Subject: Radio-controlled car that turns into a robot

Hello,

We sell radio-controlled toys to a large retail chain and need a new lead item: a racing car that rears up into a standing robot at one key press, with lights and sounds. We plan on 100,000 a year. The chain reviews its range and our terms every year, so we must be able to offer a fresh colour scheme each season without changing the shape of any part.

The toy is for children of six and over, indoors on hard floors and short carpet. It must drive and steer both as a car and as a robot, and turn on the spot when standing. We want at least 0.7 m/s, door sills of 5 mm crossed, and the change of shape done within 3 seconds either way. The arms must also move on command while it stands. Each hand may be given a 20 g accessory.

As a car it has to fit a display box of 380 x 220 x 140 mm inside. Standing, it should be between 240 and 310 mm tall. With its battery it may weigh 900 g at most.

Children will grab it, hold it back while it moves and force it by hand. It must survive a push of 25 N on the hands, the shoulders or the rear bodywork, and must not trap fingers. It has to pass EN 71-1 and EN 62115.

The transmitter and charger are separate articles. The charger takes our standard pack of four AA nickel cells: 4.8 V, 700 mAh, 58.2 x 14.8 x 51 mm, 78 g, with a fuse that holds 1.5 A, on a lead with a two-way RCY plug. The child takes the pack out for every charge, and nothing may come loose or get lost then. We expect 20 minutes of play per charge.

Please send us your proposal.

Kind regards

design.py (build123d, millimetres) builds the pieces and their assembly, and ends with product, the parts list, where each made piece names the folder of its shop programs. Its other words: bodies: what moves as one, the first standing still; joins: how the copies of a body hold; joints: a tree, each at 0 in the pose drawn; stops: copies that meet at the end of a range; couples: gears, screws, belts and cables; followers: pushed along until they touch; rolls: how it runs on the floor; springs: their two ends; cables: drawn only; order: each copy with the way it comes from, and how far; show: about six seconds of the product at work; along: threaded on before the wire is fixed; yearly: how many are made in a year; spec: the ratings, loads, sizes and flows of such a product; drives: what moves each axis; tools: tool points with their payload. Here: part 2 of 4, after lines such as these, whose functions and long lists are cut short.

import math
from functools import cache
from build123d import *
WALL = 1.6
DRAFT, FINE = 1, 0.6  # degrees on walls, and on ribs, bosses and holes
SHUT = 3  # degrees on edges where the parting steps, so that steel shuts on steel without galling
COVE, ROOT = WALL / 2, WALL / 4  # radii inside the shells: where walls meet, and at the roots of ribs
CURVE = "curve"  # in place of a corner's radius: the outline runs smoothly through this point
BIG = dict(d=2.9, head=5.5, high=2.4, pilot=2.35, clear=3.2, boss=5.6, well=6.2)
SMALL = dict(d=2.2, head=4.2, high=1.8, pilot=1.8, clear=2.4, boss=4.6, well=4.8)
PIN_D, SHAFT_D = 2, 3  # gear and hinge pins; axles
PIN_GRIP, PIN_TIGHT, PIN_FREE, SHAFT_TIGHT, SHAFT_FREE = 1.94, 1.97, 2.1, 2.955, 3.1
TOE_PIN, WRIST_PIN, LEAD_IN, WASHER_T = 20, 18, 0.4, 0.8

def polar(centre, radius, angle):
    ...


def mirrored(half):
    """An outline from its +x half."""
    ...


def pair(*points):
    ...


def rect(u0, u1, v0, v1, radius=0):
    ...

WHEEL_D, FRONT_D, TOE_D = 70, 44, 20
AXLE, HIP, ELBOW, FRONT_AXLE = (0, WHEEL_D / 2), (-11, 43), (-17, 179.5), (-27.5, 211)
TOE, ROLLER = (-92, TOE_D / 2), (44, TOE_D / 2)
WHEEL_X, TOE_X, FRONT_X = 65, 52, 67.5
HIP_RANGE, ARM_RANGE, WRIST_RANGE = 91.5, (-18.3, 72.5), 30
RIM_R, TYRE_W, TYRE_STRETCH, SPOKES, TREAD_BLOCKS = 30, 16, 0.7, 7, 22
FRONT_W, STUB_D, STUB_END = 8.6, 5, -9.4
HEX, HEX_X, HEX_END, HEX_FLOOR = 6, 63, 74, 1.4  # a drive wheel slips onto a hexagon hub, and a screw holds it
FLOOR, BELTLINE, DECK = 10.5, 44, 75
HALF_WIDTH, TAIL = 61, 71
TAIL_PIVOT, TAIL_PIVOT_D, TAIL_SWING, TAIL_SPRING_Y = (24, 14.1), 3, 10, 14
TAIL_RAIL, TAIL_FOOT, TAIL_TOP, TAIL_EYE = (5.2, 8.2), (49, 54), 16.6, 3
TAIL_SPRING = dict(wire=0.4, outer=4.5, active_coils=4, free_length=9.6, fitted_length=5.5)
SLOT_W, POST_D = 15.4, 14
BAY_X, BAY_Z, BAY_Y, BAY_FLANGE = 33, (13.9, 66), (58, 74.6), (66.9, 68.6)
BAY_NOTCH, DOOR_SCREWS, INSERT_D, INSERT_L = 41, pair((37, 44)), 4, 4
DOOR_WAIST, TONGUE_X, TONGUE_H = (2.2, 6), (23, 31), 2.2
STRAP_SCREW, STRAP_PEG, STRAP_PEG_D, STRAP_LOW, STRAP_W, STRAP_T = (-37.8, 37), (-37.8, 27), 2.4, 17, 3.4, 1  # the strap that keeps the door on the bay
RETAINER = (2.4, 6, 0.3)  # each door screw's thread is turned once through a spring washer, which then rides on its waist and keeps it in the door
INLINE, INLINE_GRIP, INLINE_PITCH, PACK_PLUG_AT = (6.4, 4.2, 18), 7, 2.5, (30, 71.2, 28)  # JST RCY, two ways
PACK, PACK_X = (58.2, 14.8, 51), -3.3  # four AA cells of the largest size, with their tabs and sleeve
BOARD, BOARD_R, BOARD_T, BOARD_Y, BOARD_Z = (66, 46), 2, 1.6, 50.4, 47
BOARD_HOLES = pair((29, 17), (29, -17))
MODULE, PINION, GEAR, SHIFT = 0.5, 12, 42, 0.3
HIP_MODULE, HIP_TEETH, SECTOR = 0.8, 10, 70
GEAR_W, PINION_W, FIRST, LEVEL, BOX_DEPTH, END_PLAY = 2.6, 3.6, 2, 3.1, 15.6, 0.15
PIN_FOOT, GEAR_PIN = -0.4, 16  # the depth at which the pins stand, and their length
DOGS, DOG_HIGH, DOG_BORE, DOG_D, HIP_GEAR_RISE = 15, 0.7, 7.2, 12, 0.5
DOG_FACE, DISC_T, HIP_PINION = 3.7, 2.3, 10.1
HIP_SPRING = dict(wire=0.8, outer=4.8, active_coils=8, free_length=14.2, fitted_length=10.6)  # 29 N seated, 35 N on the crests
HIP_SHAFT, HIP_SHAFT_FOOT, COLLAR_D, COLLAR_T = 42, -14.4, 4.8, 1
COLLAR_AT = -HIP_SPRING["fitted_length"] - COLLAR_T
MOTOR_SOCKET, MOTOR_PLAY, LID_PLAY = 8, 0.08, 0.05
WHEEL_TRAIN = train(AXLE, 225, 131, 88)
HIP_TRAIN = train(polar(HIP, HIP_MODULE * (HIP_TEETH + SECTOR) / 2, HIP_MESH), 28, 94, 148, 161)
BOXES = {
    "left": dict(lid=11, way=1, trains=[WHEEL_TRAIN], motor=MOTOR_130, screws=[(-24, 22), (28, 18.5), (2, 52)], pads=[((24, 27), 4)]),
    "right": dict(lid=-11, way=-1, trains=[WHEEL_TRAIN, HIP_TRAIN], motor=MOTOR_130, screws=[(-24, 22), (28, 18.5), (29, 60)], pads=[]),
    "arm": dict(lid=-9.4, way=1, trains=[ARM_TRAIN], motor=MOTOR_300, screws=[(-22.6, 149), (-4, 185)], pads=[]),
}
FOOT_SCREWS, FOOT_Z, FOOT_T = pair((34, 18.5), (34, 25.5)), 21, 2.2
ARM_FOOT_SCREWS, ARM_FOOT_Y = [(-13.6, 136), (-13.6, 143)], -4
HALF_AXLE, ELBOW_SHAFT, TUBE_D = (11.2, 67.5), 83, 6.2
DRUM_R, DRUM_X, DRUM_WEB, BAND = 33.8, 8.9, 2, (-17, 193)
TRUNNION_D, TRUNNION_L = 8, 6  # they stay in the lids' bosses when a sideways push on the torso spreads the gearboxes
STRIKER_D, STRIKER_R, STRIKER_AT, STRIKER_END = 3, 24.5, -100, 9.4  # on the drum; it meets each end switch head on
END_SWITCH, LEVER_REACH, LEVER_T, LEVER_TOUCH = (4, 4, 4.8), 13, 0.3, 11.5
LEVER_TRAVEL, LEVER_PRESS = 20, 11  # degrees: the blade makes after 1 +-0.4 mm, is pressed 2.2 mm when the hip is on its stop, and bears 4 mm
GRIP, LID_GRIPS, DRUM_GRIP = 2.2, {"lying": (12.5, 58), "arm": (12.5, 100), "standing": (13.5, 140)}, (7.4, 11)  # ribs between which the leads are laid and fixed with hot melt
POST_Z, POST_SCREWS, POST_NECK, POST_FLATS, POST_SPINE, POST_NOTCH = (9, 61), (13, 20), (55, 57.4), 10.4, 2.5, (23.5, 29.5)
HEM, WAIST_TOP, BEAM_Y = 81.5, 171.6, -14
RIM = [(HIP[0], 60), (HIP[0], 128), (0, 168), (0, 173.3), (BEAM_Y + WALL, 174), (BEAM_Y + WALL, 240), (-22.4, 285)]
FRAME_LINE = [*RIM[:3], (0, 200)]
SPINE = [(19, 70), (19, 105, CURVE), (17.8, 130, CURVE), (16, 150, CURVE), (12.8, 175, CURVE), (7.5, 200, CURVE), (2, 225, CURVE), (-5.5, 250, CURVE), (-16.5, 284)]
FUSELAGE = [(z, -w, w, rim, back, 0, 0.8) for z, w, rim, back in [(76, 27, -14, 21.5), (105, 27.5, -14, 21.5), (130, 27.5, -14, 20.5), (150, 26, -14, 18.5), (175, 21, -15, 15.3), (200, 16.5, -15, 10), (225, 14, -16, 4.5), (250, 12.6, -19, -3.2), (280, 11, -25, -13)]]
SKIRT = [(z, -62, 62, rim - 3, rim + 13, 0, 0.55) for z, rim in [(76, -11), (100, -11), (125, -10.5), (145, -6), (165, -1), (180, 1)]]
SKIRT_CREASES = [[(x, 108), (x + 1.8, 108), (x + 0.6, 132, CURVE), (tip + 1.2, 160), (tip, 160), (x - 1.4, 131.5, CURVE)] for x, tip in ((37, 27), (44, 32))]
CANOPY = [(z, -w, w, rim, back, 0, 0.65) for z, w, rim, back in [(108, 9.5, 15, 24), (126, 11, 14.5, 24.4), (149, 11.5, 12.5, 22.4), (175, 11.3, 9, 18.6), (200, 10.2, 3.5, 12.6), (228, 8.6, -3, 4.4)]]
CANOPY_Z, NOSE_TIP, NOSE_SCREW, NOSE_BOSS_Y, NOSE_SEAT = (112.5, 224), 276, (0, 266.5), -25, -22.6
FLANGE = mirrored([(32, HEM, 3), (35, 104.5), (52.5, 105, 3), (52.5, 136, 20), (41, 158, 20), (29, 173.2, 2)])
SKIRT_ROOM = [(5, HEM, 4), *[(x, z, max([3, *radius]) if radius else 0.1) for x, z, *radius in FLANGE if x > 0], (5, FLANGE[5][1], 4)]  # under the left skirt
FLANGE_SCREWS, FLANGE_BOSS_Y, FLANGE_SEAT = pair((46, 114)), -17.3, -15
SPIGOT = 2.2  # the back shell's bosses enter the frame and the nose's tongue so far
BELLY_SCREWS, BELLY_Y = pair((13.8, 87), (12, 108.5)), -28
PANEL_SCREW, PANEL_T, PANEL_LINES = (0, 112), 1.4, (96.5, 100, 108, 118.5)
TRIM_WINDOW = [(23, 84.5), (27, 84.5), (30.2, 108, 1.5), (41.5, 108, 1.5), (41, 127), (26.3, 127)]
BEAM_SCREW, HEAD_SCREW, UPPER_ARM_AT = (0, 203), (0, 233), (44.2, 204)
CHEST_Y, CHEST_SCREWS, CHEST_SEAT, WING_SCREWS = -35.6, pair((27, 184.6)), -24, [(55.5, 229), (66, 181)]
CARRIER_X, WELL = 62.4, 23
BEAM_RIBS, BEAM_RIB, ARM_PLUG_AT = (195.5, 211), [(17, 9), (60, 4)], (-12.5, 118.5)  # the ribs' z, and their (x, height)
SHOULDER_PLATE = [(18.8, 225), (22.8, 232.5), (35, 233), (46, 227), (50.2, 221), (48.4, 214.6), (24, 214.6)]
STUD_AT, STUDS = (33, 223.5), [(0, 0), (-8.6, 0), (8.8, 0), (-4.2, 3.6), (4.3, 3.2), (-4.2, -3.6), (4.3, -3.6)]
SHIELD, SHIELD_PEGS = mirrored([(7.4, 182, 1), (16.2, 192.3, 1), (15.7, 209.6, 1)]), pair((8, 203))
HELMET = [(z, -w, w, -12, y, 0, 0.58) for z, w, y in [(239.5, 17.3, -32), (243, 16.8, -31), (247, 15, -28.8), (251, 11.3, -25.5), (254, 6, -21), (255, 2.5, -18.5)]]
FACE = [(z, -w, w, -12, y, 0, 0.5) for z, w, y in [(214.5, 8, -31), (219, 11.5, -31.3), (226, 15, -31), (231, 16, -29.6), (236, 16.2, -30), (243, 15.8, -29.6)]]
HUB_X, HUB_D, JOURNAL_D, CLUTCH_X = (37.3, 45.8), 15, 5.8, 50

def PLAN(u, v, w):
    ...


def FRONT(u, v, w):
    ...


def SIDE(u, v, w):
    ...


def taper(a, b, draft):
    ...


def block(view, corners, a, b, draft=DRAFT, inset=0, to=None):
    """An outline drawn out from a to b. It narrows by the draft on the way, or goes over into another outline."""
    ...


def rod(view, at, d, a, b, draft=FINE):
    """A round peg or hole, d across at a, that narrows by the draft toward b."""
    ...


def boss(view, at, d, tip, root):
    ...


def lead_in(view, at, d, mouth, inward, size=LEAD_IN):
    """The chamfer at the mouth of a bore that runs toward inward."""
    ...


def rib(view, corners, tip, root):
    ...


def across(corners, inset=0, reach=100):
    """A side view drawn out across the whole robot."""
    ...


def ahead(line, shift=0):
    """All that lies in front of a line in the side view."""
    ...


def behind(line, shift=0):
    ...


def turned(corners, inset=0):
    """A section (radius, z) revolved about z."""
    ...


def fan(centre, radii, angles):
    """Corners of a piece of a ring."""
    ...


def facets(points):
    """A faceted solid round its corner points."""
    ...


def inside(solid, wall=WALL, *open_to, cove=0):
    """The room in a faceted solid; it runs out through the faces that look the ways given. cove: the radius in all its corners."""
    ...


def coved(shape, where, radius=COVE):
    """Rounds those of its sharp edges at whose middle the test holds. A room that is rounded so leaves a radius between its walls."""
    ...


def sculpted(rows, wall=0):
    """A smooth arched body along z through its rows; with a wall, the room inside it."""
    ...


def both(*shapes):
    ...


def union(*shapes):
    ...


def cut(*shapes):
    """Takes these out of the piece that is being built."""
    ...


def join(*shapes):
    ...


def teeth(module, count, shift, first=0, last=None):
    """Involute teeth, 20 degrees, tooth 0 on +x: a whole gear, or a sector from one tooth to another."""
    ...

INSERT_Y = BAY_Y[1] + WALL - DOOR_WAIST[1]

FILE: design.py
def make_battery_bay():
    mouth, (plug_x, plug_y, plug_z), (wide, thick, long) = rect(-BAY_X, BAY_X, *BAY_Z, 1.5), PACK_PLUG_AT, INLINE
    stop = (Pos(0, *TAIL_PIVOT) * Rot(TAIL_SWING, 0, 0) * Pos(0, TAIL_FOOT[1] - 0.1 - TAIL_PIVOT[0], TAIL_TOP - TAIL_PIVOT[1])).position.Z
    with BuildPart() as bay:
        tub = union(block(FRONT, mouth, *BAY_FLANGE, 0, -12), block(FRONT, mouth, BAY_FLANGE[0], BAY_Y[0] - WALL, inset=-1.45), block(FRONT, mouth, BAY_FLANGE[1], BAY_Y[1], inset=-1.55))
        tub = coved(tub, lambda p: abs(p.X) < BAY_X + 2 and BAY_Z[0] - 2 < p.Z < BAY_Z[1] + 2 and BAY_FLANGE[0] - 0.1 < p.Y < BAY_FLANGE[1] + 0.1)
        # the flange's lower corners and its upper edge stand clear of the coves in chassis and cover
        top = DECK - WALL - 0.05
        join(tub & block(FRONT, mirrored([(BAY_NOTCH + 2, FLOOR + WALL, 6), (BAY_NOTCH + 2, top, 2)]), BAY_Y[0] - 5, BAY_Y[1] + 1, 0))
        cut(across([(BAY_FLANGE[1] - COVE - 1, top + 1), (BAY_FLANGE[1] + 1, top + 1), (BAY_FLANGE[1] + 1, top - COVE - 1)]))
        join(*both(block(FRONT, rect(BAY_X + 0.5, BAY_NOTCH - 0.25, DOOR_SCREWS[0][1] - 4, DOOR_SCREWS[0][1] + 4, 1), BAY_FLANGE[1], BAY_Y[1])))
        join(rod(FRONT, STRAP_SCREW, SMALL["boss"], BAY_FLANGE[0], BAY_FLANGE[1] - 7), *[rod(FRONT, at, 7.2, BAY_FLANGE[0], INSERT_Y - INSERT_L - 2) for at in DOOR_SCREWS], *[boss(FRONT, (x, BOARD_Z + z), SMALL["boss"], BOARD_Y, BAY_Y[0] - 1) for x, z in BOARD_HOLES])
        join(*both(block(FRONT, rect(sum(TAIL_RAIL) / 2 - 0.7, sum(TAIL_RAIL) / 2 + 0.7, stop - 0.04, stop + 6), BAY_Y[0] - 1, BOARD_Y + 1.4, FINE)))  # the tail arm's upper stops
        cut(coved(block(FRONT, mouth, BAY_Y[1], BAY_Y[0]), lambda p: p.Y < BAY_Y[0] + 0.1))
        side = PACK_X + PACK[0] / 2 + 0.15  # beside the pack, the coupled leads lie loose in a nest just under the door, with their slack below it
        join(rib(FRONT, rect(side + 0.15, side + 1.35, plug_z - 3, plug_z + long + INLINE_GRIP + 3), BAY_Y[1] - 2, BAY_Y[0]))
        fillet(bay.edges(Select.LAST).group_by(Axis.Y)[0], ROOT)
        nest = [(plug_z - 0.9, BAY_Y[1] - 2), (plug_z + 4, plug_y - wide / 2), (plug_z + long + 3, plug_y - wide / 2), (plug_z + long + INLINE_GRIP + 0.9, BAY_Y[1] - 2)]
        join(*[rib(FRONT, rect(plug_x + 1.1, BAY_X + 0.3, z - 0.6, z + 0.6), y, BAY_Y[0]) for z, y in nest])
        cut(rod(FRONT, STRAP_SCREW, SMALL["pilot"], BAY_FLANGE[1], BAY_FLANGE[1] - 6), *[rod(FRONT, (x, BOARD_Z + z), SMALL["pilot"], BOARD_Y, BAY_Y[0] - 1.4) for x, z in BOARD_HOLES])
        bore = [(RETAINER[1] + 0.2, BAY_Y[1], BAY_Y[1] - RETAINER[2] - 0.1), (INSERT_D + 0.4, BAY_Y[1], INSERT_Y), (INSERT_D, INSERT_Y, INSERT_Y - INSERT_L), (3.4, INSERT_Y - INSERT_L, INSERT_Y - INSERT_L - 0.8)]
        cut(*[rod(FRONT, at, *step) for at in DOOR_SCREWS for step in bore])
        cut(block(FRONT, rect(plug_x - thick / 2 - 0.5, plug_x + thick / 2 + 0.3, BAY_Z[0] + 1.6, BAY_Z[0] + wide + 2.4, 0.3), BAY_Y[0] + COVE, BAY_Y[0] - WALL))  # the board's lead comes through here
    return bay.part


def make_battery_door():
    """With the exhaust block of the car's tail, and beside it two tongues that hook into the chassis."""
    inner, outer, edge, (x0, x1) = BAY_Y[1], BAY_Y[1] + WALL, FLOOR + WALL + 0.2, TONGUE_X
    plate = mirrored([(x0 - 3.6, FLOOR, 0.8), (x0 - 3.6, edge), (x0, edge), (x0, edge - TONGUE_H, 0.8), (x1, edge - TONGUE_H, 0.8), (x1, edge), (BAY_NOTCH + 1, edge, 3), (BAY_NOTCH + 1, BAY_Z[1] + 3, 3)])
    exhaust = facets(pair((17, inner + 1, 11.5), (17, inner + 1, 26), (13, 91, 14), (13, 91, 23)))
    with BuildPart() as door:
        join(block(FRONT, plate, inner, outer), exhaust)
        cut(inside(exhaust, WALL, (0, -1, 0), cove=COVE))
        join(*[block(FRONT, rect(-28, 28, z - 1, z + 1), outer, outer + 1.6, 10) for z in range(32, 66, 6)])
        join(*[block(FRONT, rect(x - 0.7, x + 0.7, 30, 62), inner, BAY_Y[0] + PACK[1] + 0.05) for x in (-25, -10.6, 3.8, 18.2)])  # ribs that hold the cells
        join(rod(FRONT, STRAP_PEG, STRAP_PEG_D, inner, inner - 2.8))  # as moulded; its end is staked over the strap's eye
        cut(*[rod(FRONT, at, BIG["clear"], inner, outer, 0) for at in DOOR_SCREWS])
    return door.part


def make_door_strap():
    """Moulded flat, and drawn as it lies folded beside the bay's mouth. Its long eye lets the door drop onto the tongues."""
    near, far, (x, high), peg = BAY_FLANGE[1], BAY_Y[1], STRAP_SCREW, STRAP_PEG[1]
    low, t, r = STRAP_LOW, STRAP_T, STRAP_PEG_D / 2 + 0.1
    fold = [(near, high), (near, low, 2.9), (far, low, 2.9), (far, peg), (far - t, peg), (far - t, low + t, 1.9), (near + t, low + t, 1.9), (near + t, high)]
    eye = lambda grow: rect(x - r - grow, x + r + grow, peg - r - grow, peg + TONGUE_H + 0.2 + r + grow, r + grow - 0.05)
    with BuildPart() as strap:
        join(block(SIDE, fold, x - STRAP_W / 2, x + STRAP_W / 2, 0), rod(FRONT, STRAP_SCREW, 4.8, near, near + t, 0), block(FRONT, eye(1.7), far, far - t, 0))
        cut(block(FRONT, eye(0), far, far - t, 0), rod(FRONT, STRAP_SCREW, SMALL["clear"], near, near + t, 0))
    return strap.part


# ---- Wheels: z is the axis and points outward
def tyre_key():
    """A rib on the rim that drives the tyre."""
    return block(PLAN, rect(RIM_R - 1.3, RIM_R + 1, -0.9, 0.9), TYRE_W, 2)


def hexagon(flats):
    return [polar((0, 0), flats / math.sqrt(3), 60 * k) for k in range(6)]


def make_wheel_hub():
    """z as x on the robot's left. It is pressed on while the gearbox is open and the axle's inner end can be backed."""
    start, bottom = HALF_WIDTH + 0.4, HALF_AXLE[1]
    with BuildPart() as hub:
        join(rod(PLAN, (0, 0), 8, HEX_X, start), block(PLAN, hexagon(HEX), HEX_X, HEX_END, FINE))
        chamfer(hub.faces().sort_by(Axis.Z)[-1].edges(), LEAD_IN)
        cut(rod(PLAN, (0, 0), SHAFT_TIGHT, start, bottom, 0), lead_in(PLAN, (0, 0), SHAFT_TIGHT, start, bottom), rod(PLAN, (0, 0), SMALL["pilot"], HEX_END, bottom))
    return hub.part


def make_drive_wheel():
    mouth, floor = HEX_X + 0.2 - WHEEL_X, HEX_END - WHEEL_X
    with BuildPart() as wheel:
        join(turned([(RIM_R - 1.5, 0), (RIM_R - 0.3, 0), (RIM_R + 0.05, TYRE_W), (RIM_R + 2, TYRE_W), (RIM_R + 1.8, TYRE_W + 2, 1), (RIM_R - 3, TYRE_W + 2), (6, 13), (4.2, 13), (4, floor + HEX_FLOOR), (0, floor + HEX_FLOOR),
                     (0, mouth), (4.8, mouth), (5, 10, COVE), (6, 10), (RIM_R - 3, TYRE_W - 1), (RIM_R - 1.8, TYRE_W - 1, COVE)]))
        window = block(PLAN, [(9.5, -0.9, 0.6), (25, -6.8, 1.2), (25, 6.8, 1.2), (9.5, 0.9, 0.6)], 9, 19, -4)
        groove = facets([(8, 0, 12.9), (25.4, 0, 16.4), (7.4, -1.4, 14.4), (7.4, 1.4, 14.4), (26.2, -2.8, 18.4), (26.2, 2.8, 18.4)])
        with PolarLocations(0, SPOKES):
            cut(window, Rot(0, 0, 180 / SPOKES) * groove)
            join(tyre_key())
        cut(block(PLAN, hexagon(HEX + 0.1), mouth, floor, FINE), block(PLAN, hexagon(HEX + 0.1), mouth, mouth + LEAD_IN + 0.1, 45, -LEAD_IN), rod(PLAN, (0, 0), SMALL["clear"], floor, floor + HEX_FLOOR, 0))
    return wheel.part


def make_tyre():
    """Its bore as moulded, with a lead-in; it is stretched over the rim."""
    r = WHEEL_D / 2
    with BuildPart() as tyre:
        join(turned([(RIM_R - 0.3 - TYRE_STRETCH, 0), (r - 0.15, 0, 2), (r, TYRE_W / 2), (r - 0.15, TYRE_W, 2), (RIM_R + 0.3, TYRE_W), (RIM_R - TYRE_STRETCH, TYRE_W - 1.5)]))
        notch = rect(r - 1.2, r + 1, -0.9, 0.9)
        with PolarLocations(0, TREAD_BLOCKS):
            cut(block(PLAN, notch, -1, TYRE_W / 2 - 0.6), Rot(0, 0, 180 / TREAD_BLOCKS) * block(PLAN, notch, TYRE_W + 1, TYRE_W / 2 + 0.6))
        with PolarLocations(0, SPOKES):
            cut(tyre_key())
    return tyre.part


def make_front_wheel():
    r, w = FRONT_D / 2, FRONT_W / 2
    with BuildPart() as wheel:
        join(turned([(0, STUB_END), (STUB_D / 2 - 0.05, STUB_END), (STUB_D / 2, -w - 0.5), (3.9, -w - 0.5), (4, -0.4), (r - 4.4, -0.4), (r - 4.1, -w, 1), (r - 0.2, -w, 2.6), (r, 0), (r - 0.2, w, 2.6), (r - 4.1, w, 1), (r - 4.4, 2.4), (4, 2.4), (3.4, w - 0.6, 0.6), (0, w - 0.6)]))
        with PolarLocations(0, SPOKES):
            cut(block(PLAN, [(6.6, -0.7, 0.4), (16.2, -4.4, 0.8), (16.2, 4.4, 0.8), (6.6, 0.7, 0.4)], -0.4, 2.4, -8))
        cut(rod(PLAN, (0, 0), BIG["pilot"], STUB_END, 1.4))
    return wheel.part


def make_toe_wheel():
    """The tail roller is the same moulding."""
    r = TOE_D / 2
    half = [(2.3, 5), (2.5, 1), (r - 4.2, 1), (r - 3.9, 3.1, 1), (r - 0.1, 3.1, 2.5)]
    with BuildPart() as wheel:
        join(turned([(0, 5), *half, (r, 0), *[(p[0], -p[1], *p[2:]) for p in reversed(half)], (0, -5)]))
        cut(rod(PLAN, (0, 0), PIN_FREE, -5, 5, -FINE))
    return wheel.part


TAIL_PAD = FLOOR + WALL + TAIL_SPRING["fitted_length"]
TAIL_RISE = [(TAIL_SPRING_Y - 3, TAIL_PAD), (TAIL_SPRING_Y + 3, TAIL_PAD), (TAIL_PIVOT[0] - 3.5, TAIL_PIVOT[1])]


def tail_axle_hole():
    return rod(SIDE, ROLLER, PIN_TIGHT, -TOE_PIN / 2, TOE_PIN / 2, 0).fuse(rod(SIDE, ROLLER, PIN_TIGHT, TOE_PIN / 2, 40, -FINE))


def make_tail_arm():
    """Two rails on a round pivot bar: the spring lifts the pad at their front, and their feet rest on the chassis' floor."""
    (y, z), (heel, toe), low, pad_top = TAIL_PIVOT, TAIL_FOOT, FLOOR + WALL, TAIL_PAD + WALL
    front, back = TAIL_RISE[0][0], TAIL_RISE[1][0]
    side = [*TAIL_RISE, (y - 2, low + 0.4), (heel - 0.5, low + 0.4), (heel, low), (toe - 0.1, low), (toe, z), (toe - 0.1, TAIL_TOP), (y + 3, TAIL_TOP + 0.4), (back + 0.5, pad_top), (front + 0.1, pad_top)]
    eye = [(ROLLER[0] + s * half, level, radius) for s in (1, -1) for half, level, radius in [(TAIL_EYE - 0.1, ROLLER[1] - TAIL_EYE, TAIL_EYE - 0.2), (TAIL_EYE, z, 0)][::s]]
    drafted = lambda x1: union(*[block(PLAN, rect(TAIL_RAIL[0], x1, front - 2, toe + 2), z, end, FINE) for end in (pad_top + 1, 5)])
    with BuildPart() as arm:
        join(*both(drafted(TAIL_RAIL[1]) & across(side), drafted(TOE_PIN / 2) & across(eye)))
        join(rod(SIDE, TAIL_PIVOT, TAIL_PIVOT_D, -TAIL_RAIL[0] - 1, TAIL_RAIL[0] + 1, 0), block(PLAN, rect(-TAIL_RAIL[0] - 1, TAIL_RAIL[0] + 1, front, back), TAIL_PAD, pad_top, 4))
        join(rod(PLAN, (0, TAIL_SPRING_Y), 3.4, TAIL_PAD, TAIL_PAD - 1.2, 10))
        cut(tail_axle_hole())
    return arm.part


def coil_spring(size):
    with BuildPart() as spring:
        Cylinder(size["outer"] / 2, size["fitted_length"], align=(Align.CENTER, Align.CENTER, Align.MIN))
        Hole(size["outer"] / 2 - size["wire"])
    return spring.part


def make_tail_spring():
    return coil_spring(TAIL_SPRING)


def make_pinion():
    with BuildPart() as pinion:
        extrude(teeth(MODULE, PINION, SHIFT), GEAR_W + 0.4, (0, 0, 1))
        Hole(PIN_GRIP / 2)
        cut(lead_in(PLAN, (0, 0), PIN_GRIP, 0, GEAR_W, 0.3))
    return pinion.part


def make_cluster():
    with BuildPart() as cluster:
        extrude(teeth(MODULE, GEAR, -SHIFT), GEAR_W, (0, 0, 1))
        extrude(teeth(MODULE, PINION, SHIFT), GEAR_W + PINION_W, (0, 0, 1))
        Hole(PIN_FREE / 2)
        cut(lead_in(PLAN, (0, 0), PIN_FREE, 0, GEAR_W, 0.3))
    return cluster.part


AXLE_HUB, AXLE_HUB_D = FIRST + 2 * LEVEL - 2 * END_PLAY, 4.8  # the hub passes the teeth of the cluster that drives it


def make_axle_gear():
    with BuildPart() as gear:
        extrude(teeth(MODULE, GEAR, -SHIFT), GEAR_W, (0, 0, 1))
        join(rod(PLAN, (0, 0), AXLE_HUB_D, 0, -AXLE_HUB))
        Hole(SHAFT_TIGHT / 2)
        cut(rod(PLAN, (0, 0), SHAFT_D + 0.2, -AXLE_HUB, -3.4), lead_in(PLAN, (0, 0), SHAFT_TIGHT, GEAR_W, 0, 0.3))
    return gear.part


def dog_ring(back):
    """One half of the clutch: a disc from z = back with V teeth about z = 0, whose flanks run toward the axis. A root lies on +x."""
    reach, pitch, up = DOG_D / 2 + 1, 360 / DOGS, -math.copysign(1, back)
    half = up * DOG_HIGH * reach / DOG_D
    vee = [(*polar((0, 0), reach, a), z) for a, z in ((-pitch / 2, half), (0, -half), (pitch / 2, half))]
    gap = facets([(0, 0, 0), (0, 0, up), *vee, *[(x, y, up) for x, y, _ in vee]])
    disc = rod(PLAN, (0, 0), DOG_D, back, up * DOG_HIGH, 0).cut(rod(PLAN, (0, 0), DOG_BORE, up, -up * DOG_HIGH, 10))
    return disc.cut(union(*[Rot(0, 0, pitch * k) * gap for k in range(DOGS)]))


def make_hip_gear():
    """It slides on its shaft; the spring bears on its back."""
    with BuildPart() as gear:
        extrude(teeth(MODULE, GEAR, -SHIFT), GEAR_W, (0, 0, 1))
        join(Pos(0, 0, DOG_FACE) * dog_ring(GEAR_W - DOG_FACE))
        cut(rod(PLAN, (0, 0), 10, 0, 1.4, 3).cut(rod(PLAN, (0, 0), 6, 0, DOG_FACE, -3)))
        cut(rod(PLAN, (0, 0), SHAFT_FREE, 0, DOG_FACE, 0), lead_in(PLAN, (0, 0), SHAFT_FREE, 0, DOG_FACE, 0.3))
    return gear.part


def make_hip_pinion():
    """Pressed on its shaft's knurl, the middle of its V teeth on z = 0."""
    with BuildPart() as pinion:
        extrude(teeth(HIP_MODULE, HIP_TEETH, SHIFT).moved(Pos(0, 0, DISC_T)), HIP_PINION - DISC_T, (0, 0, 1))
        join(Rot(0, 0, 180 / DOGS) * dog_ring(DISC_T))
        cut(rod(PLAN, (0, 0), SHAFT_TIGHT, 0, HIP_PINION, 0), lead_in(PLAN, (0, 0), SHAFT_TIGHT, DOG_HIGH, HIP_PINION, 0.3))
    return pinion.part


def make_hip_spring():
    return coil_spring(HIP_SPRING)


def depth_x(box, depth):
    """The x of a depth in that gearbox."""
    return box["lid"] + box["way"] * (WALL + BOX_DEPTH - depth)


def level(shafts, k):
    """The depth at which the large gear on that shaft of a train begins."""
    return FIRST + LEVEL * (len(shafts) - 2 - k)


def bearing(a, b):
    return math.degrees(math.atan2(b[1] - a[1], b[0] - a[0]))


def box_outline(box, x, grow):
    """A belt round the gears, motors and screw bosses."""
    circles = [(at, MODULE * GEAR / 2 + 1.2) for shafts in box["trains"] for at in shafts[:-1]] + box["pads"]
    circles += [(shafts[-1], box["motor"]["d"] / 2 + 0.8) for shafts in box["trains"]] + [(at, 1.6) for at in box["screws"]] + [(at, 2.4) for at in motor_clamps(box)]
    outmost = [max(circles, key=lambda c: c[0][0] * math.cos(math.radians(a)) + c[0][1] * math.sin(math.radians(a)) + c[1]) for a in range(0, 360, 2)]
    belt = [c for c, last in zip(outmost, outmost[-1:] + outmost) if c != last]
    leave = [bearing(a[0], b[0]) - math.degrees(math.acos((a[1] - b[1]) / math.dist(a[0], b[0]))) for a, b in zip(belt, belt[1:] + belt)]
    on = lambda c, angle: SIDE(*polar(c[0], c[1] + grow, angle), x)
    edges = []
    for k, c in enumerate(belt):
        sweep = (leave[k] - leave[k - 1]) % 360
        edges += [Edge.make_three_point_arc(*(on(c, leave[k] - sweep * f) for f in (1, 0.5, 0))), Edge.make_line(on(c, leave[k]), on(belt[(k + 1) % len(belt)], leave[k]))]
    return Wire(edges)


def box_body(box, depth0, depth1, grow):
    return Solid.make_loft([box_outline(box, depth_x(box, depth0), grow), box_outline(box, depth_x(box, depth1), grow - taper(depth0, depth1, DRAFT))], ruled=True)


def on_shaft(box, at, depth, angle=0):
    """A place on a shaft, with z toward the lid and x at that angle in the side view."""
    return Plane(SIDE(*at, depth_x(box, depth)), x_dir=SIDE(*polar((0, 0), 1, angle), 0), z_dir=(-box["way"], 0, 0)).location


def motor_place(box, shafts):
    """On the outside of the case's floor, a flat toward the first gear."""
    return on_shaft(box, shafts[-1], -WALL, bearing(shafts[-1], shafts[-2]) + 90)


def motor_clamps(box):
    """Beside each flat motor, away from its mesh, stands a screw whose washer holds the end cap down."""
    return [polar(shafts[-1], reach, bearing(shafts[-2], shafts[-1])) for shafts in box["trains"] for reach in box["motor"]["clamps"]]


def motor_room(motor, grow, draft):
    flats = block(PLAN, rect(-20, 20, -motor["flats"] / 2 - grow, motor["flats"] / 2 + grow), 0, -MOTOR_SOCKET, draft)
    return rod(PLAN, (0, 0), motor["d"] + 2 * grow, 0, -MOTOR_SOCKET, draft) & flats


def gear_case(box):
    x, motor = lambda depth: depth_x(box, depth), box["motor"]
    with BuildPart() as case:
        join(box_body(box, BOX_DEPTH, -WALL, 1.4))
        cut(box_body(box, BOX_DEPTH, 0, 0).cut(*[boss(SIDE, at, SMALL["boss"], x(BOX_DEPTH), x(-1)) for at in box["screws"]]))
        cut(*[hole for at in box["screws"] for hole in (rod(SIDE, at, SMALL["pilot"], x(BOX_DEPTH), x(BOX_DEPTH - 8.6)), rod(SIDE, at, 2.6, x(-WALL), x(5.6)))])
        for at in motor_clamps(box):
            top = -WALL - motor["long"]
            join(boss(SIDE, at, BIG["boss"], x(top), x(-WALL)))
            cut(rod(SIDE, at, BIG["pilot"], x(top), x(top + 6.5)), rod(SIDE, at, 3.2, x(0), x(top + 8)))
        for shafts in box["trains"]:  # each motor stands outside, centred by its nose; a socket takes a flat one's torque
            place = motor_place(box, shafts)
            if motor["flats"]:
                join(place * motor_room(motor, MOTOR_PLAY + 1.4, FINE).cut(motor_room(motor, MOTOR_PLAY, -FINE), *[rod(PLAN, at, BIG["boss"] - 1, 0, -MOTOR_SOCKET, 0) for reach in motor["clamps"] for at in ((0, reach), (0, -reach))]))
            cut(place * rod(PLAN, (0, 0), motor["boss"] + 0.06, 0, WALL, 0), place * lead_in(PLAN, (0, 0), motor["boss"] + 0.06, 0, WALL, 0.3), *[place * rod(PLAN, at, 2.2, 0, WALL, 0) for at in motor["screws"]])
            for k, at in enumerate(shafts[1:-1], 1):  # the clusters' pins stand in blind holes of floor and lid
                top = level(shafts, k) - END_PLAY
                join(boss(SIDE, at, 4.5, x(top), x(-1)))
                cut(rod(SIDE, at, PIN_D + 0.02, x(PIN_FOOT), x(top), -FINE), lead_in(SIDE, at, PIN_FREE, x(top), x(0), 0.3))
            if shafts is WHEEL_TRAIN:  # the axle runs in the end of a tube that lies in the chassis wall
                join(boss(SIDE, AXLE, TUBE_D, box["way"] * HALF_WIDTH, x(-1)))
                cut(rod(SIDE, AXLE, SHAFT_FREE, box["way"] * HALF_WIDTH, x(1), -FINE))
            elif shafts is HIP_TRAIN:
                end = level(shafts, 0) + HIP_GEAR_RISE + HIP_SHAFT_FOOT
                join(rod(SIDE, shafts[0], 6.4, x(-WALL + 0.5), x(end)))
                cut(rod(SIDE, shafts[0], SHAFT_FREE, x(end), x(0), -FINE), lead_in(SIDE, shafts[0], SHAFT_FREE, x(0), x(end), 0.3))
            else:
                top = level(shafts, 0) - END_PLAY - AXLE_HUB
                join(boss(SIDE, shafts[0], 5.4, x(top), x(-1)))
                cut(rod(SIDE, shafts[0], SHAFT_FREE, x(top), x(-WALL), -FINE), lead_in(SIDE, shafts[0], SHAFT_FREE, x(top), x(-WALL)))
    return case.part


def foot(view, screws, face, root, way):
    """A drafted plate beside a gearbox, with a slot for each screw; face is the side that lies on the bosses."""
    x, places = screws[0][0], [v for _, v in screws]
    thick, width = sorted((face, face + FOOT_T * (1 if view is PLAN else -1))), (min(places) - 3.6, max(places) + 3.6)
    section = rect(*width, *thick) if view is PLAN else rect(*thick, *width)
    plate = block(SIDE, section, root, x + way * 3.2, FINE, -taper(root, x, FINE))
    r = BIG["clear"] / 2
    return plate.cut(*[block(view, [(x + way * 5, v - r - 0.15), (x - way * r, v - r, r - 0.1), (x - way * r, v + r, r - 0.1), (x + way * 5, v + r + 0.15)], face - 4, face + 4, 0) for v in places])


def wheel_case(name):
    box = BOXES[name]
    with BuildPart() as case:
        join(gear_case(box), foot(PLAN, [at for at in FOOT_SCREWS if at[0] * box["way"] > 0], FOOT_Z, depth_x(box, -1), box["way"]))
    return case.part


def make_gear_case_left():
    return wheel_case("left")


def make_gear_case_right():
    return wheel_case("right")


def make_arm_case():
    return gear_case(BOXES["arm"])


def lid_pilots(box):
    """A tapered tab inside each long straight stretch of the case's rim: they centre the lid as it closes."""
    stretches = [e for e in box_outline(box, depth_x(box, BOX_DEPTH), -LID_PLAY - 0.7).edges().filter_by(GeomType.LINE) if e.length > 11]
    tab = union(block(PLAN, rect(-2.5, 2.5, -0.7, 0.7), 0, 1), block(PLAN, rect(-2.5, 2.5, -0.7, 0.7), 1, 2, 20, taper(0, 1, DRAFT)))
    return [Plane(e @ 0.5, x_dir=e % 0.5, z_dir=(box["way"], 0, 0)) * tab for e in stretches]


def gear_lid(box):
    x, outer = lambda depth: depth_x(box, depth), BOX_DEPTH + WALL
    with BuildPart() as lid:
        join(box_body(box, BOX_DEPTH, outer, 1.4), *lid_pilots(box))
        for shafts in box["trains"]:
            for k, at in enumerate(shafts[:-1]):
                top = level(shafts, k) + GEAR_W + PINION_W * (k > 0) + END_PLAY
                if shafts is HIP_TRAIN and not k:
                    cut(rod(SIDE, at, DOG_D + 0.8, x(BOX_DEPTH), x(outer), 0))
                    continue
                join(rod(SIDE, at, 4.7 if k else 6, x(BOX_DEPTH + 0.5), x(top)))
                cut(rod(SIDE, at, PIN_D + 0.02, x(PIN_FOOT + GEAR_PIN + 0.1), x(top), -FINE) if k else rod(SIDE, at, SHAFT_FREE, x(outer), x(top), -FINE))
                cut(lead_in(SIDE, at, PIN_FREE if k else SHAFT_FREE + 0.1, x(top), x(outer)))
        if box is not BOXES["arm"]:
            join(rod(SIDE, HIP, TRUNNION_D + 3.2, x(BOX_DEPTH + 0.5), x(outer - TRUNNION_L)))
            cut(rod(SIDE, HIP, TRUNNION_D + 0.2, x(outer), x(outer - TRUNNION_L)), lead_in(SIDE, HIP, TRUNNION_D + 0.2, x(outer), x(0)))
        cut(*[rod(SIDE, at, SMALL["clear"], x(BOX_DEPTH), x(outer), 0) for at in box["screws"]])
    return lid.part


def on_left_lid(radius, angle):
    """A place on its outer face, x pointing away from the hip."""
    return Plane(SIDE(*polar(HIP, radius, angle), BOXES["left"]["lid"]), x_dir=SIDE(*polar((0, 0), 1, angle), 0), z_dir=(-1, 0, 0)).location


def cheeks(gap, high):
    """Two ribs along x that stand on z = 0."""
    return [block(PLAN, rect(-2, 2, s * gap / 2, s * (gap / 2 + 1.2)), 0, high) for s in (1, -1)]


def end_switch_place(angle, hand):
    """About the root of its blade, which points away from the hip and is pressed toward +y."""
    striker = polar(polar((0, 0), LEVER_TOUCH, LEVER_PRESS), (LEVER_T + STRIKER_D) / 2, LEVER_PRESS - 90)
    return on_left_lid(STRIKER_R, angle) * Pos(0, 0, END_SWITCH[2] / 2) * Rot(90 - 90 * hand, 0, 0) * Pos(-striker[0], -striker[1])


END_SWITCHES = [end_switch_place(STRIKER_AT, 1), end_switch_place(STRIKER_AT + HIP_RANGE, -1)]

def make_gear_lid_left():
    box = BOXES["left"]
    nose = depth_x(BOXES["right"], level(HIP_TRAIN, 0) + HIP_GEAR_RISE + DOG_FACE + HIP_PINION + 0.3)
    with BuildPart() as lid:
        join(gear_lid(box), boss(SIDE, HIP_TRAIN[0], 6, nose, box["lid"] + 0.5))  # the bearing beside the hip pinion
        cut(rod(SIDE, HIP_TRAIN[0], SHAFT_FREE, nose, box["lid"] + WALL, -FINE), lead_in(SIDE, HIP_TRAIN[0], SHAFT_FREE, nose, box["lid"]))
        for place, hand in zip(END_SWITCHES, (1, -1)):  # a peg and two cheeks place each switch
            seat = place * Rot(90 - 90 * hand, 0, 0) * Pos(-END_SWITCH[0] / 2, 0, -END_SWITCH[2] / 2)
            join(*[seat * shape for shape in (rod(PLAN, (0, 0), 1.5, 0, 2.8, 0), *cheeks(END_SWITCH[1] + 0.06, 3))])
        join(*[on_left_lid(*at) * cheek for at in LID_GRIPS.values() for cheek in cheeks(GRIP, 1.8)])
    return lid.part


def make_gear_lid_right():
    return gear_lid(BOXES["right"])


def make_arm_lid():
    box = BOXES["arm"]
    with BuildPart() as lid:
        join(gear_lid(box), foot(FRONT, ARM_FOOT_SCREWS, ARM_FOOT_Y, box["lid"] + 0.5, -1))
    return lid.part


SECTOR_W, SECTOR_TEETH = 6, (-26, -4)
ABOUT_X = Plane((0, 0, 0), x_dir=(0, 1, 0), z_dir=(1, 0, 0))


def make_hip_drum():
    """About the hip axis: the band that closes the slot, the toothed sector, the striker for the end switches, and the post's bosses."""
    web, shoulder, o = DRUM_WEB - DRUM_X, BOXES["left"]["lid"] - 0.2, (0, 0)
    with BuildPart() as drum:
        join(ABOUT_X.offset(-DRUM_X) * Solid.extrude(teeth(HIP_MODULE, SECTOR, -SHIFT, *SECTOR_TEETH), (0, 0, SECTOR_W)))
        cut(rod(SIDE, o, 47.6, SECTOR_W, web, 2))
        join(rod(SIDE, o, 49, -DRUM_X, web, 0), block(SIDE, fan(o, (20, DRUM_R - 0.7), (BAND[0] + 1, BAND[1] - 1)), -DRUM_X, web, 0))
        band = block(SIDE, fan(o, (DRUM_R - 2, DRUM_R), BAND), -DRUM_X, DRUM_X, FINE)
        join(band.cut(block(SIDE, rect(-POST_D / 2 - 0.1, POST_D / 2 + 0.1, 25, 40), web + 0.2, DRUM_X + 1, -FINE)))
        join(rod(SIDE, o, 11, -shoulder, shoulder))
        fillet(drum.edges(Select.NEW), ROOT)
        join(*both(rod(SIDE, o, TRUNNION_D, shoulder, shoulder + TRUNNION_L)))
        join(boss(SIDE, polar(o, STRIKER_R, STRIKER_AT), STRIKER_D, STRIKER_END, web), *[Plane(SIDE(*DRUM_GRIP, web), x_dir=(0, 0, 1), z_dir=(1, 0, 0)) * cheek for cheek in cheeks(GRIP, 1.8)])
        join(*[boss(SIDE, (0, z), SMALL["boss"], POST_SPINE, web) for z in POST_SCREWS])
        cut(rod(SIDE, o, 5.4, -shoulder - TRUNNION_L, shoulder + TRUNNION_L), *[rod(SIDE, (0, z), SMALL["pilot"], POST_SPINE, web) for z in POST_SCREWS])
    return drum.part


def post_diamond(z0, z1, y=0):
    r = POST_FLATS / math.sqrt(2)
    return block(PLAN, [(r, y), (0, y + r), (-r, y), (0, y - r)], z0, z1, 0)


def post_groove():
    return block(SIDE, rect(-2.4, 2.4, POST_Z[0] - 2, POST_Z[1] + 2), POST_SPINE, -POST_D, -FINE)


def post_notch():
    """The lead is laid through it into the groove, with its plugs on."""
    return block(SIDE, rect(0, POST_D, *POST_NOTCH, 1), -3, -POST_D, -3)


def make_post():
    """About the hip axis. Its groove takes the drum's bosses and the torso's leads; the torso grips its square neck."""
    with BuildPart() as post:
        join(rod(PLAN, (0, 0), POST_D, *POST_Z, 0))
        cut(rod(PLAN, (0, 0), POST_D + 2, *POST_NECK, 0).cut(post_diamond(*POST_NECK)))
        cut(post_groove(), *[rod(SIDE, (0, z), SMALL["well"], POST_SPINE + WALL, POST_D, -DRAFT) for z in POST_SCREWS])
        cut(*[rod(SIDE, (0, z), SMALL["clear"], POST_SPINE, POST_D, 0) for z in POST_SCREWS], post_notch())
    return post.part


def shaft(d, length, edge):
    with BuildPart() as pin:
        Cylinder(d / 2, length, align=(Align.CENTER, Align.CENTER, Align.MIN))
        chamfer(pin.edges().filter_by(GeomType.CIRCLE), edge)
    return pin.part


def make_half_axle():
    return shaft(SHAFT_D, HALF_AXLE[1] - HALF_AXLE[0], 0.3)


def make_hip_shaft():
    with BuildPart() as spindle:
        join(shaft(SHAFT_D, HIP_SHAFT, 0.3))
        with Locations((0, 0, COLLAR_AT - HIP_SHAFT_FOOT + COLLAR_T / 2)):
            Cylinder(COLLAR_D / 2, COLLAR_T)
    return spindle.part


def make_toe_pin():
    return shaft(PIN_D, TOE_PIN, 0.2)


def make_elbow_shaft():
    return shaft(SHAFT_D, ELBOW_SHAFT, 0.3)


def make_board():
    with BuildPart() as board:
        with BuildSketch():
            RectangleRounded(*BOARD, BOARD_R)
            with Locations(*BOARD_HOLES):
                Circle(SMALL["clear"] / 2, mode=Mode.SUBTRACT)
        extrude(amount=BOARD_T)
    return board.part


# ---- The torso: the car's front half. Its shells are drawn standing, and all part along y.
def layer(line, front, back):
    """The sheet between two shifts of a line in the side view."""
    return ahead(line, back).cut(ahead(line, front))


def post_seat():
    """The round seat in the torso's foot."""
    return rod(PLAN, (0, HIP[0]), POST_D + 0.1, HEM - 20, HEM + 4, 0)


def neck_rib(tip, root):
    """One jaw of the seat that grips the post's square neck."""
    low, high = (HIP[1] + z for z in POST_NECK)
    return rib(FRONT, rect(-11, 11, low + 0.2, high - 0.2), tip, root).cut(post_diamond(low - 2, high + 2, HIP[0]))


def fuselage_outline():
    return mirrored([(40, HEM), (40, 250), (11, NOSE_TIP - 3.5, 4), (0, NOSE_TIP + 1, 16)])


def beam_ribs(grow=0):
    """Two ribs across the back of the shoulder beam; grown, the notches that clear them."""
    back = BEAM_Y + WALL
    plan = mirrored([(BEAM_RIB[-1][0] + 2.4 + grow, back - 0.5), *[(x + grow, back + high + grow) for x, high in reversed(BEAM_RIB)]])
    tip, high = WALL / 2 - taper(0, BEAM_RIB[0][1], DRAFT) + grow, BEAM_RIB[0][1] + grow
    flank = lambda rise: (tip + taper(rise, high, SHUT if grow else DRAFT) * math.copysign(1, high - rise), back + rise)
    half = [flank(-0.5), flank(12)] if grow else [(1.6, back - 0.5), (1.6, back), (*flank(0), ROOT), flank(12)]
    return [across([(y, z + u, *rest) for u, y, *rest in mirrored(half)]) & block(PLAN, plan, z - 2, z + 2, 0) for z in BEAM_RIBS]


def scoop_mouth():
    return block(PLAN, [(-6.4, 25), (6.4, 25), (5, 31.6, 1), (-5, 31.6, 1)], 110.7, 126, -DRAFT)


def make_back_shell():
    scoop = facets(pair((10, 16, 84), (10, 16, 112), (6, 24, 85), (6.5, 33.5, 103), (6.5, 33.5, 111.2)))
    with BuildPart() as shell:
        join(sculpted(FUSELAGE) & ahead(SPINE) & block(FRONT, fuselage_outline(), -25, 30, inset=-0.25))
        join(sculpted(SKIRT) & block(FRONT, FLANGE, HIP[0] - 1, 20, inset=0.2), scoop)
        fuselage = sculpted(FUSELAGE, WALL) & ahead(SPINE, -WALL - 0.05) & block(FRONT, fuselage_outline(), -30, 30, inset=WALL - 0.3)
        skirt = sculpted(SKIRT, WALL) & block(FRONT, SKIRT_ROOM, HIP[0] - 4, 20, inset=WALL + 0.15)
        room = union(coved(fuselage, lambda p: p.Z < HEM + 4 and p.Y > HIP[0] - 3 or p.Z > NOSE_TIP - 6 and p.Y > NOSE_SEAT),
                     *both(coved(skirt, lambda p: p.Y > (-7 if p.Z < 150 else 2))), inside(scoop, WALL, (0, -1, 0), cove=COVE))
        (x, low), (_, high) = ARM_FOOT_SCREWS
        webs = [rib(FRONT, rect(x - 1.5, x + 1.5, low, high), ARM_FOOT_Y + 0.5, 30), *[rib(FRONT, rect(u - 2, u + 2, HEM, z), HIP[0] + 0.5, 30) for u, z in BELLY_SCREWS[:2]]]
        screws = [(at, HIP[0]) for at in BELLY_SCREWS + FLANGE_SCREWS] + [(at, ARM_FOOT_Y) for at in ARM_FOOT_SCREWS] + [(BEAM_SCREW, BEAM_Y + WALL), (NOSE_SCREW, NOSE_SEAT + SPIGOT)]
        room = room.cut(*[boss(FRONT, at, BIG["boss"], y - 1, 30) if y != ARM_FOOT_Y else boss(FRONT, at, BIG["boss"], y, 30) for at, y in screws], neck_rib(HIP[0] + 0.1, 34), *webs)
        unwebbed = [(at, y) for at, y in screws if at not in BELLY_SCREWS[:2] + ARM_FOOT_SCREWS]
        boss_root = lambda p: any(math.dist((p.X, p.Z), at) < BIG["boss"] / 2 + 0.5 and p.Y > y for at, y in unwebbed)
        neck_root = lambda p: POST_NECK[0] - 1 < p.Z - HIP[1] < POST_NECK[1] + 1 and abs(p.X) < 12 and p.Y > 16
        cut(coved(room, lambda p: boss_root(p) or neck_root(p), ROOT))
        join(*both(*[(Pos(0, 0.7) * sculpted(SKIRT) & block(FRONT, crease, -8, 20, FINE)).cut(sculpted(SKIRT, WALL / 2)) for crease in SKIRT_CREASES]))
        cut(ahead(RIM), post_seat(), *beam_ribs(0.2), scoop_mouth())
        join(*[rod(FRONT, at, BIG["boss"], HIP[0] + 0.5, HIP[0] - SPIGOT) for at in FLANGE_SCREWS], rod(FRONT, NOSE_SCREW, BIG["boss"], -16.5, NOSE_SEAT + SPIGOT))
        floors = [4, 4, 4, 4, -4.9, -4.9, 8, 8, 4.4, -12.5]
        cut(*[rod(FRONT, at, BIG["pilot"] + 0.1, y - SPIGOT, floor) for (at, y), floor in zip(screws, floors)])
    return shell.part


def make_canopy():
    plan = mirrored([(14, CANOPY_Z[0]), (14, CANOPY_Z[1])])
    with BuildPart() as canopy:
        join(sculpted(CANOPY) & block(FRONT, plan, 19, 30).fuse(block(FRONT, plan, 19, -5, -DRAFT)))
        cut(sculpted(CANOPY, WALL) & block(FRONT, rect(-14, 14, CANOPY_Z[0] + WALL, CANOPY_Z[1] - 8), 0, 30), ahead(SPINE, 0.1))
    return canopy.part


def frame_openings():
    """Open to the edge: the way of the post and its lead at the foot, and the arm gearbox's at the top."""
    return [block(FRONT, rect(-7.6, 7.6, HEM - 2, 112, 1.5), -20, 5, 0), block(FRONT, [(-18.5, 131), (-10.5, 123.5), (24.6, 123.5), (24.6, 131), (29, 131), (29, 156), (10.6, 156), (10.6, 180), (-12.5, 180), (-12.5, 156), (-18.5, 148)], -20, 5, 0)]


def make_frame():
    face = HIP[0] - WALL
    with BuildPart() as frame:
        join(block(FRONT, FLANGE, 2, -15, FINE, -0.1) & layer(FRAME_LINE, -WALL, 0))
        edge = block(FRONT, FLANGE, 2, -15, FINE, -0.1).cut(block(FRONT, FLANGE, -15, 2, FINE, 1.4), block(FRONT, rect(-40, 40, 70, 180), -20, 5, 0), block(FRONT, rect(-60, 60, 70, 108), -20, 5, 0))
        join(edge & layer(FRAME_LINE, -WALL - 1, -0.5))
        join(*[rod(FRONT, at, 8.8, face + 0.5, FLANGE_BOSS_Y + 0.6) for at in FLANGE_SCREWS], *[rod(FRONT, at, 8.7, FLANGE_BOSS_Y + 0.6, FLANGE_BOSS_Y, 45) for at in FLANGE_SCREWS])
        join(*[Pos(ARM_PLUG_AT[0] + x, face, ARM_PLUG_AT[1]) * Rot(90, 0, 0) * cheek for x in (4, 13) for cheek in cheeks(INLINE[0] + 0.1, 3)])  # for the arm lead's socket
        cut(*[rod(FRONT, at, BIG["well"], FLANGE_BOSS_Y, FLANGE_SEAT) for at in FLANGE_SCREWS], *frame_openings())
        cut(*[rod(FRONT, at, BIG["boss"] + 0.2, HIP[0], HIP[0] - SPIGOT) for at in FLANGE_SCREWS])
        cut(*both(block(FRONT, TRIM_WINDOW, face, HIP[0], 0)), *[rod(FRONT, at, BIG["clear"], FLANGE_BOSS_Y, HIP[0], 0) for at in FLANGE_SCREWS + BELLY_SCREWS])
    return frame.part


def make_hip_trim():
    """Lies behind the frame and shows its pistons through the two windows."""
    y = HIP[0]
    with BuildPart() as trim:
        join(block(FRONT, mirrored([(22, 120), (21.5, 83.6), (28.2, 83.6), (31.4, 106.9), (42.6, 106.9), (42.6, 128), (25.2, 128), (25.2, 122.5)]), y, y + 1.3, 0))
        piston = Pos(30.5, 0, 113) * Rot(0, 38, 0)
        join(*both(rod(FRONT, (31.8, 112.5), 7, y, y - 2.8, 4), piston * block(FRONT, rect(-0.2, 2, 3, 10), y, y - 1.8, 8), piston * block(FRONT, rect(-1.3, 3.1, 6, 9), y, y - 2.4, 8), piston * block(FRONT, rect(-0.9, 2.7, 10, 12.6), y, y - 2, 8)))
        cut(*both(rod(FRONT, (31.8, 112.5), 4, y - 2.8, y - 1.4, 4)))
    return trim.part


def waist():
    return facets(pair((11.6, -31, 150), (11.6, -31, WAIST_TOP), (14.5, 2, 149), (14.5, 2, WAIST_TOP + 0.5)))


def waist_room():
    """The arm gearbox rises through it into the chest."""
    return coved(block(FRONT, rect(-10.1, 10.1, 151.6, 176), -29.5, 3, -SHUT), lambda p: p.Y < -29 and abs(p.X) > 1)


def belly_parts():
    y = BELLY_Y
    return [facets(pair((18.5, y, HEM + 0.3), (23.6, y, 150), (24.5, 2, HEM - 0.25), (29, 2, 150.5))),
            facets(pair((29.6, -35.5, 143.6), (29.8, -35.5, 154.6), (29, -32, 158.4), (31.5, -31, 143.5), (31.6, -31, 157), (33, 2, 142.9), (33, 2, 159))),
            *both(facets([(16, -20, 132), (35.5, -20, 132), (36.5, -20, 156), (16, -20, 156), (37.8, -17, 130.5), (15, 2, 130), (38.3, 2, 130), (38.3, 2, 158.5), (37.8, -17, 157.5), (15, 2, 158.5)]))]


BUCKLE = mirrored([(7, 118.6), (12, 124), (12.2, 146.4)])


def make_belly():
    y, rim = BELLY_Y, HIP[0] - WALL
    buckle = facets([*[(x, y + 0.5, z) for x, z in BUCKLE], *pair((5.6, -35.6, 119.2), (10.6, -37, 124.5), (10.4, -41, 136.5), (10.5, -40.4, 139), (11, -36, 146))])
    hollow = inside(buckle, WALL, (0, 1, 0), cove=COVE)
    with BuildPart() as belly:
        join(*belly_parts(), waist(), buckle)
        join(*both(block(FRONT, [(15.6, 91), (18.9, 91), (22.6, 144), (18.4, 144)], y + 0.5, y - 2, 12)), block(FRONT, rect(-14, 14, HEM + 0.4, HEM + 3), y + 0.5, y - 2, 6))  # rails round the panel
        join(*both(block(FRONT, rect(21.8, 29.4, 143.9, 154.4, 0.6), -35.3, -36.3, 15)), Pos(0, -0.8) * buckle & block(FRONT, rect(-9.9, 9.9, 136.2, 145.2, 1), -34, -43))  # the belt's end blocks and the buckle's cap
        join(*[rod(FRONT, at, 9.2, y + 0.5, y - 2.3, 4) for at in BELLY_SCREWS[:2]])
        room = union(*[inside(part, WALL, (0, 1, 0), cove=COVE) for part in belly_parts()], waist_room(), hollow, (Pos(0, 0, 1.2) * hollow).cut(ahead([(-33.8, 100), (-33.8, 160)])))
        towers = [boss(FRONT, at, BIG["well"] + 2.2, rim, y) for at in BELLY_SCREWS]
        room = room.cut(*towers, boss(FRONT, PANEL_SCREW, SMALL["boss"], y + 6, y), neck_rib(rim, y))
        cut(coved(room, lambda p: abs(p.Y - y - WALL) < 0.1 and 95 < p.Z < 116, ROOT))
        cut(behind(FRAME_LINE, -WALL), post_seat())
        cut(*[rod(FRONT, at, BIG["well"] + 0.1, y - 2.3, rim - 1.8) for at in BELLY_SCREWS])
        cut(*[rod(FRONT, at, BIG["clear"], rim - 3, rim, 0) for at in BELLY_SCREWS], rod(FRONT, PANEL_SCREW, SMALL["pilot"], y, y + 6))
    return belly.part


def make_belly_panel():
    y = BELLY_Y - PANEL_T
    plate = mirrored([(8.8, HEM + 3.3), (9.4, 90.6, 3), (15.2, 92.6), (18, 143.2), (12.6, 143.2), (12.4, 123.8), (7.2, 118.2)])
    with BuildPart() as panel:
        join(block(FRONT, plate, BELLY_Y, y))
        cut(*[block(FRONT, rect(-20, 20, z - 0.35, z + 0.35), y, y + 0.3, 15) for z in PANEL_LINES[:3]], *both(block(FRONT, rect(11, 20, 130.6, 131.4), y, y + 0.3, 15)))
        cut(rod(FRONT, PANEL_SCREW, SMALL["clear"], y, BELLY_Y, 0))
    return panel.part


def carrier_hole():
    return rod(SIDE, FRONT_AXLE, STUB_D + 0.15, CARRIER_X - 5, 100, -FINE)


def make_shoulder_beam():
    """With the front wheels' carriers, and the tongue that closes the nose."""
    back, (y, z) = BEAM_Y + WALL, FRONT_AXLE
    plan = [(11.7, 174.2), (36.4, 174.2), (36.4, 192, 1.5), (CARRIER_X, 192), (CARRIER_X, 233.4), (13.4, 233.4), (11, NOSE_TIP - 4, 4), (0, NOSE_TIP + 0.6, 16)]
    plan = [*mirrored(plan), (-11.7, 194), (11.7, 194)]
    with BuildPart() as beam:
        join(block(FRONT, plan, -12, -26, FINE) & layer(RIM[4:], -WALL, 0))
        rail = block(FRONT, [(11.9, 253), (10.7, NOSE_TIP - 5), (9.2, NOSE_TIP - 5), (10.4, 253)], -12, -26, 0.01) & layer(RIM[4:], -WALL - 1.2, -0.5)
        join(*beam_ribs(), block(FRONT, rect(-6.3, 6.3, 258.8, NOSE_SCREW[1]), -12, -26, FINE) & layer(RIM[4:], -WALL - 1, -0.5))
        join(*both(rail), rod(FRONT, NOSE_SCREW, 13, -17, NOSE_BOSS_Y, 2).cut(behind(RIM[5:])))
        well = [(CARRIER_X - 1.9, z - WELL - 1.9), (70.8, z - WELL - 1.9), (70.8, z - WELL), (CARRIER_X, z - WELL, COVE), (CARRIER_X, z + WELL, COVE), (70.8, z + WELL), (70.8, z + WELL + 1.9), (CARRIER_X - 1.9, z + WELL + 1.9)]
        hub = block(FRONT, rect(CARRIER_X - 3.8, CARRIER_X + 0.4, z - 8, z + 8), back, y - 7, FINE) & across([(back, z - 6.5), (y - 5.8, z - 5.8, 5.6), (y - 5.8, z + 5.8, 5.6), (back, z + 6.5)])
        join(*both(block(FRONT, well, back, y - 2, FINE), hub, block(FRONT, rect(WING_SCREWS[1][0] - 5, WING_SCREWS[1][0] + 4.8, WING_SCREWS[1][1] - 5, z - WELL - 1, 4), back, BEAM_Y)))
        join(*[boss(FRONT, at, BIG["boss"], CHEST_SEAT + WALL, BEAM_Y + 0.5) for at in CHEST_SCREWS])
        join(*both(rod(FRONT, WING_SCREWS[0], 8.4, BEAM_Y + 0.5, BEAM_Y - 2.2, 4).cut(rod(FRONT, WING_SCREWS[0], BIG["well"], BEAM_Y - 2.2, BEAM_Y))))
        holes = [BEAM_SCREW, HEAD_SCREW, *pair(UPPER_ARM_AT, *WING_SCREWS)]
        cut(*[rod(FRONT, at, BIG["clear"], BEAM_Y, back, 0) for at in holes], *[rod(FRONT, at, BIG["pilot"], CHEST_SEAT + WALL, BEAM_Y) for at in CHEST_SCREWS], *both(carrier_hole()))
        cut(rod(FRONT, NOSE_SCREW, BIG["well"], NOSE_BOSS_Y, NOSE_SEAT), rod(FRONT, NOSE_SCREW, BIG["boss"] + 0.3, -16, NOSE_SEAT + SPIGOT), rod(FRONT, NOSE_SCREW, BIG["clear"], NOSE_BOSS_Y, -10, 0))
    return beam.part


def chest_notches():
    """Open to the back: for the elbow hubs' sleeves and the arm gearbox."""
    (y, z), r = ELBOW, JOURNAL_D / 2 + 0.05
    floor = r * math.tan(math.radians(45 - SHUT / 2))  # the leaning sides touch the journal's circle
    mouth = floor + taper(y - r, BEAM_Y + 1, SHUT)
    return [across([(BEAM_Y + 1, z - mouth), (y - r, z - floor, r - 0.05), (y - r, z + floor, r - 0.05), (BEAM_Y + 1, z + mouth)]), block(FRONT, rect(-10.1, 10.1, 165, 176.7), -29.9, BEAM_Y + 1, -SHUT)]


def make_chest():
    y = BEAM_Y
    breast = facets(pair((16, CHEST_Y, 209.8), (16.6, CHEST_Y, 192), (7.6, CHEST_Y, 180), (31, -34.4, 207.5), (31.5, -34, 198), (8.4, -33, 172.4), (12.5, -30, 172.3),
                         (36, -25, 211), (36.4, -25, 188), (36.6, y, 212.6), (36.7, y, 187), (14, y, 172)))
    ribs = facets(pair((35.6, CHEST_SEAT, 177), (35.6, CHEST_SEAT, 191), (36.2, -20, 174.4), (36.4, y, 174.2), (36.4, y, 191.4), (12, -27, 175), (12, -27, 190)))
    with BuildPart() as chest:
        join(breast, ribs, *both(block(FRONT, SHOULDER_PLATE, y, -23.6), block(FRONT, rect(23, 35.6, 210, 216), y, -22)))
        pockets = [block(FRONT, rect(-34.8, 34.8, 175.9, 189.6), y + 1, CHEST_SEAT + WALL), *both(block(FRONT, SHOULDER_PLATE, y, -20.8, inset=WALL), block(FRONT, rect(24.8, 33.8, 208, 218), y, -20.4))]
        room = union(inside(breast, WALL, (0, 1, 0), cove=COVE), *[coved(pocket, lambda p: p.Y < y - 1) for pocket in pockets])
        cut(room.cut(*[boss(FRONT, at, BIG["well"] + 2.8, CHEST_SEAT + WALL, CHEST_Y) for at in CHEST_SCREWS]))
        cut(*both(block(FRONT, SHOULDER_PLATE, -23.6, -22.4, 10, 1.8)), *chest_notches())
        cut(*[rod(FRONT, at, 3, CHEST_Y, CHEST_Y + 2, 0) for at in SHIELD_PEGS])
        stud = Rot(90, 0, 0) * turned([(0, -0.2), (1.8, -0.2), (1.3, 1, CURVE), (0.3, 1.5), (0, 1.5)])
        join(*both(*[Pos(STUD_AT[0] + x, -22.4, STUD_AT[1] + z) * stud for x, z in STUDS]))
        cut(*[rod(FRONT, at, BIG["well"], CHEST_SEAT, -40, -DRAFT) for at in CHEST_SCREWS], *[rod(FRONT, at, BIG["clear"], -30, y, 0) for at in CHEST_SCREWS])
    return chest.part


def make_shield():
    with BuildPart() as shield:
        join(block(FRONT, SHIELD, CHEST_Y, CHEST_Y - 1.6, 20), *[rod(FRONT, at, 2.9, CHEST_Y, CHEST_Y + 2.6) for at in SHIELD_PEGS])
    return shield.part


def make_head():
    y = BEAM_Y
    collar = facets(pair((18, y, 212.8), (16.5, -27, 213), (7, -33, 213.1), (17.4, y, 219), (15, -25, 217.5), (5, -32.5, 215.5)))
    crest = facets(pair((3.4, y, 250), (3.2, y, 258.5), (2.4, -20, 258), (2, -27.5, 251.5), (2.6, -27.5, 247)))
    ear = facets([(10, y, 221.5), (13, y, 221.5), (18.3, y, 227), (18.5, y, 238), (15, y, 241), (10, y, 241), (13, -22, 223), (17.6, -21, 228), (17.8, -20, 237), (14.5, -22, 239.5)])
    cheek = facets([(4.5, y, 220), (4.5, y, 224.8), (14.8, y, 229.4), (14.9, y, 223.6), (5.6, -31.8, 221.6), (5.6, -31.8, 223.6), (13.2, -28, 228), (13.4, -28, 225.4)])
    ridge = facets(pair((2.4, -29.6, 215), (2.4, -29.2, 227.6), (0.6, -32.6, 215.6), (0.6, -32.4, 227)))
    visor = Pos(0, -0.7) * sculpted(FACE) & block(FRONT, mirrored([(4.5, 227), (9, 231), (13.5, 240)]), -20, -34, FINE)
    with BuildPart() as head:
        join(sculpted(FACE), sculpted(HELMET) & block(FRONT, rect(-20, 20, HELMET[0][0] + 0.05, HELMET[-1][0] - 0.05), -12, -34), collar, crest, ridge, visor, *both(ear, cheek))
        join(*both(*[rod(FRONT, (12.4, z), 1.3, -20, -29.5) for z in (225.4, 226.9)], block(SIDE, [(y, 228.4), (-19.4, 228.6, 3.8), (-19.4, 236.6, 3.8), (y, 236.8)], 17, 20, 0) & block(FRONT, rect(15, 19.1, 226, 239), y, -21, 5)))  # cheek studs and ear pads
        room = union(sculpted([*FACE[:-1], *HELMET[1:4]], WALL + 0.2) & block(FRONT, rect(-20, 20, 214.6, 250.6), -10, -34), inside(collar, 1.4, (0, 1, 0)))
        cut(room.cut(boss(FRONT, HEAD_SCREW, BIG["boss"], y, -32)))
        cut(behind(RIM[4:], -WALL), rod(FRONT, HEAD_SCREW, BIG["pilot"], y, -27))
    return head.part
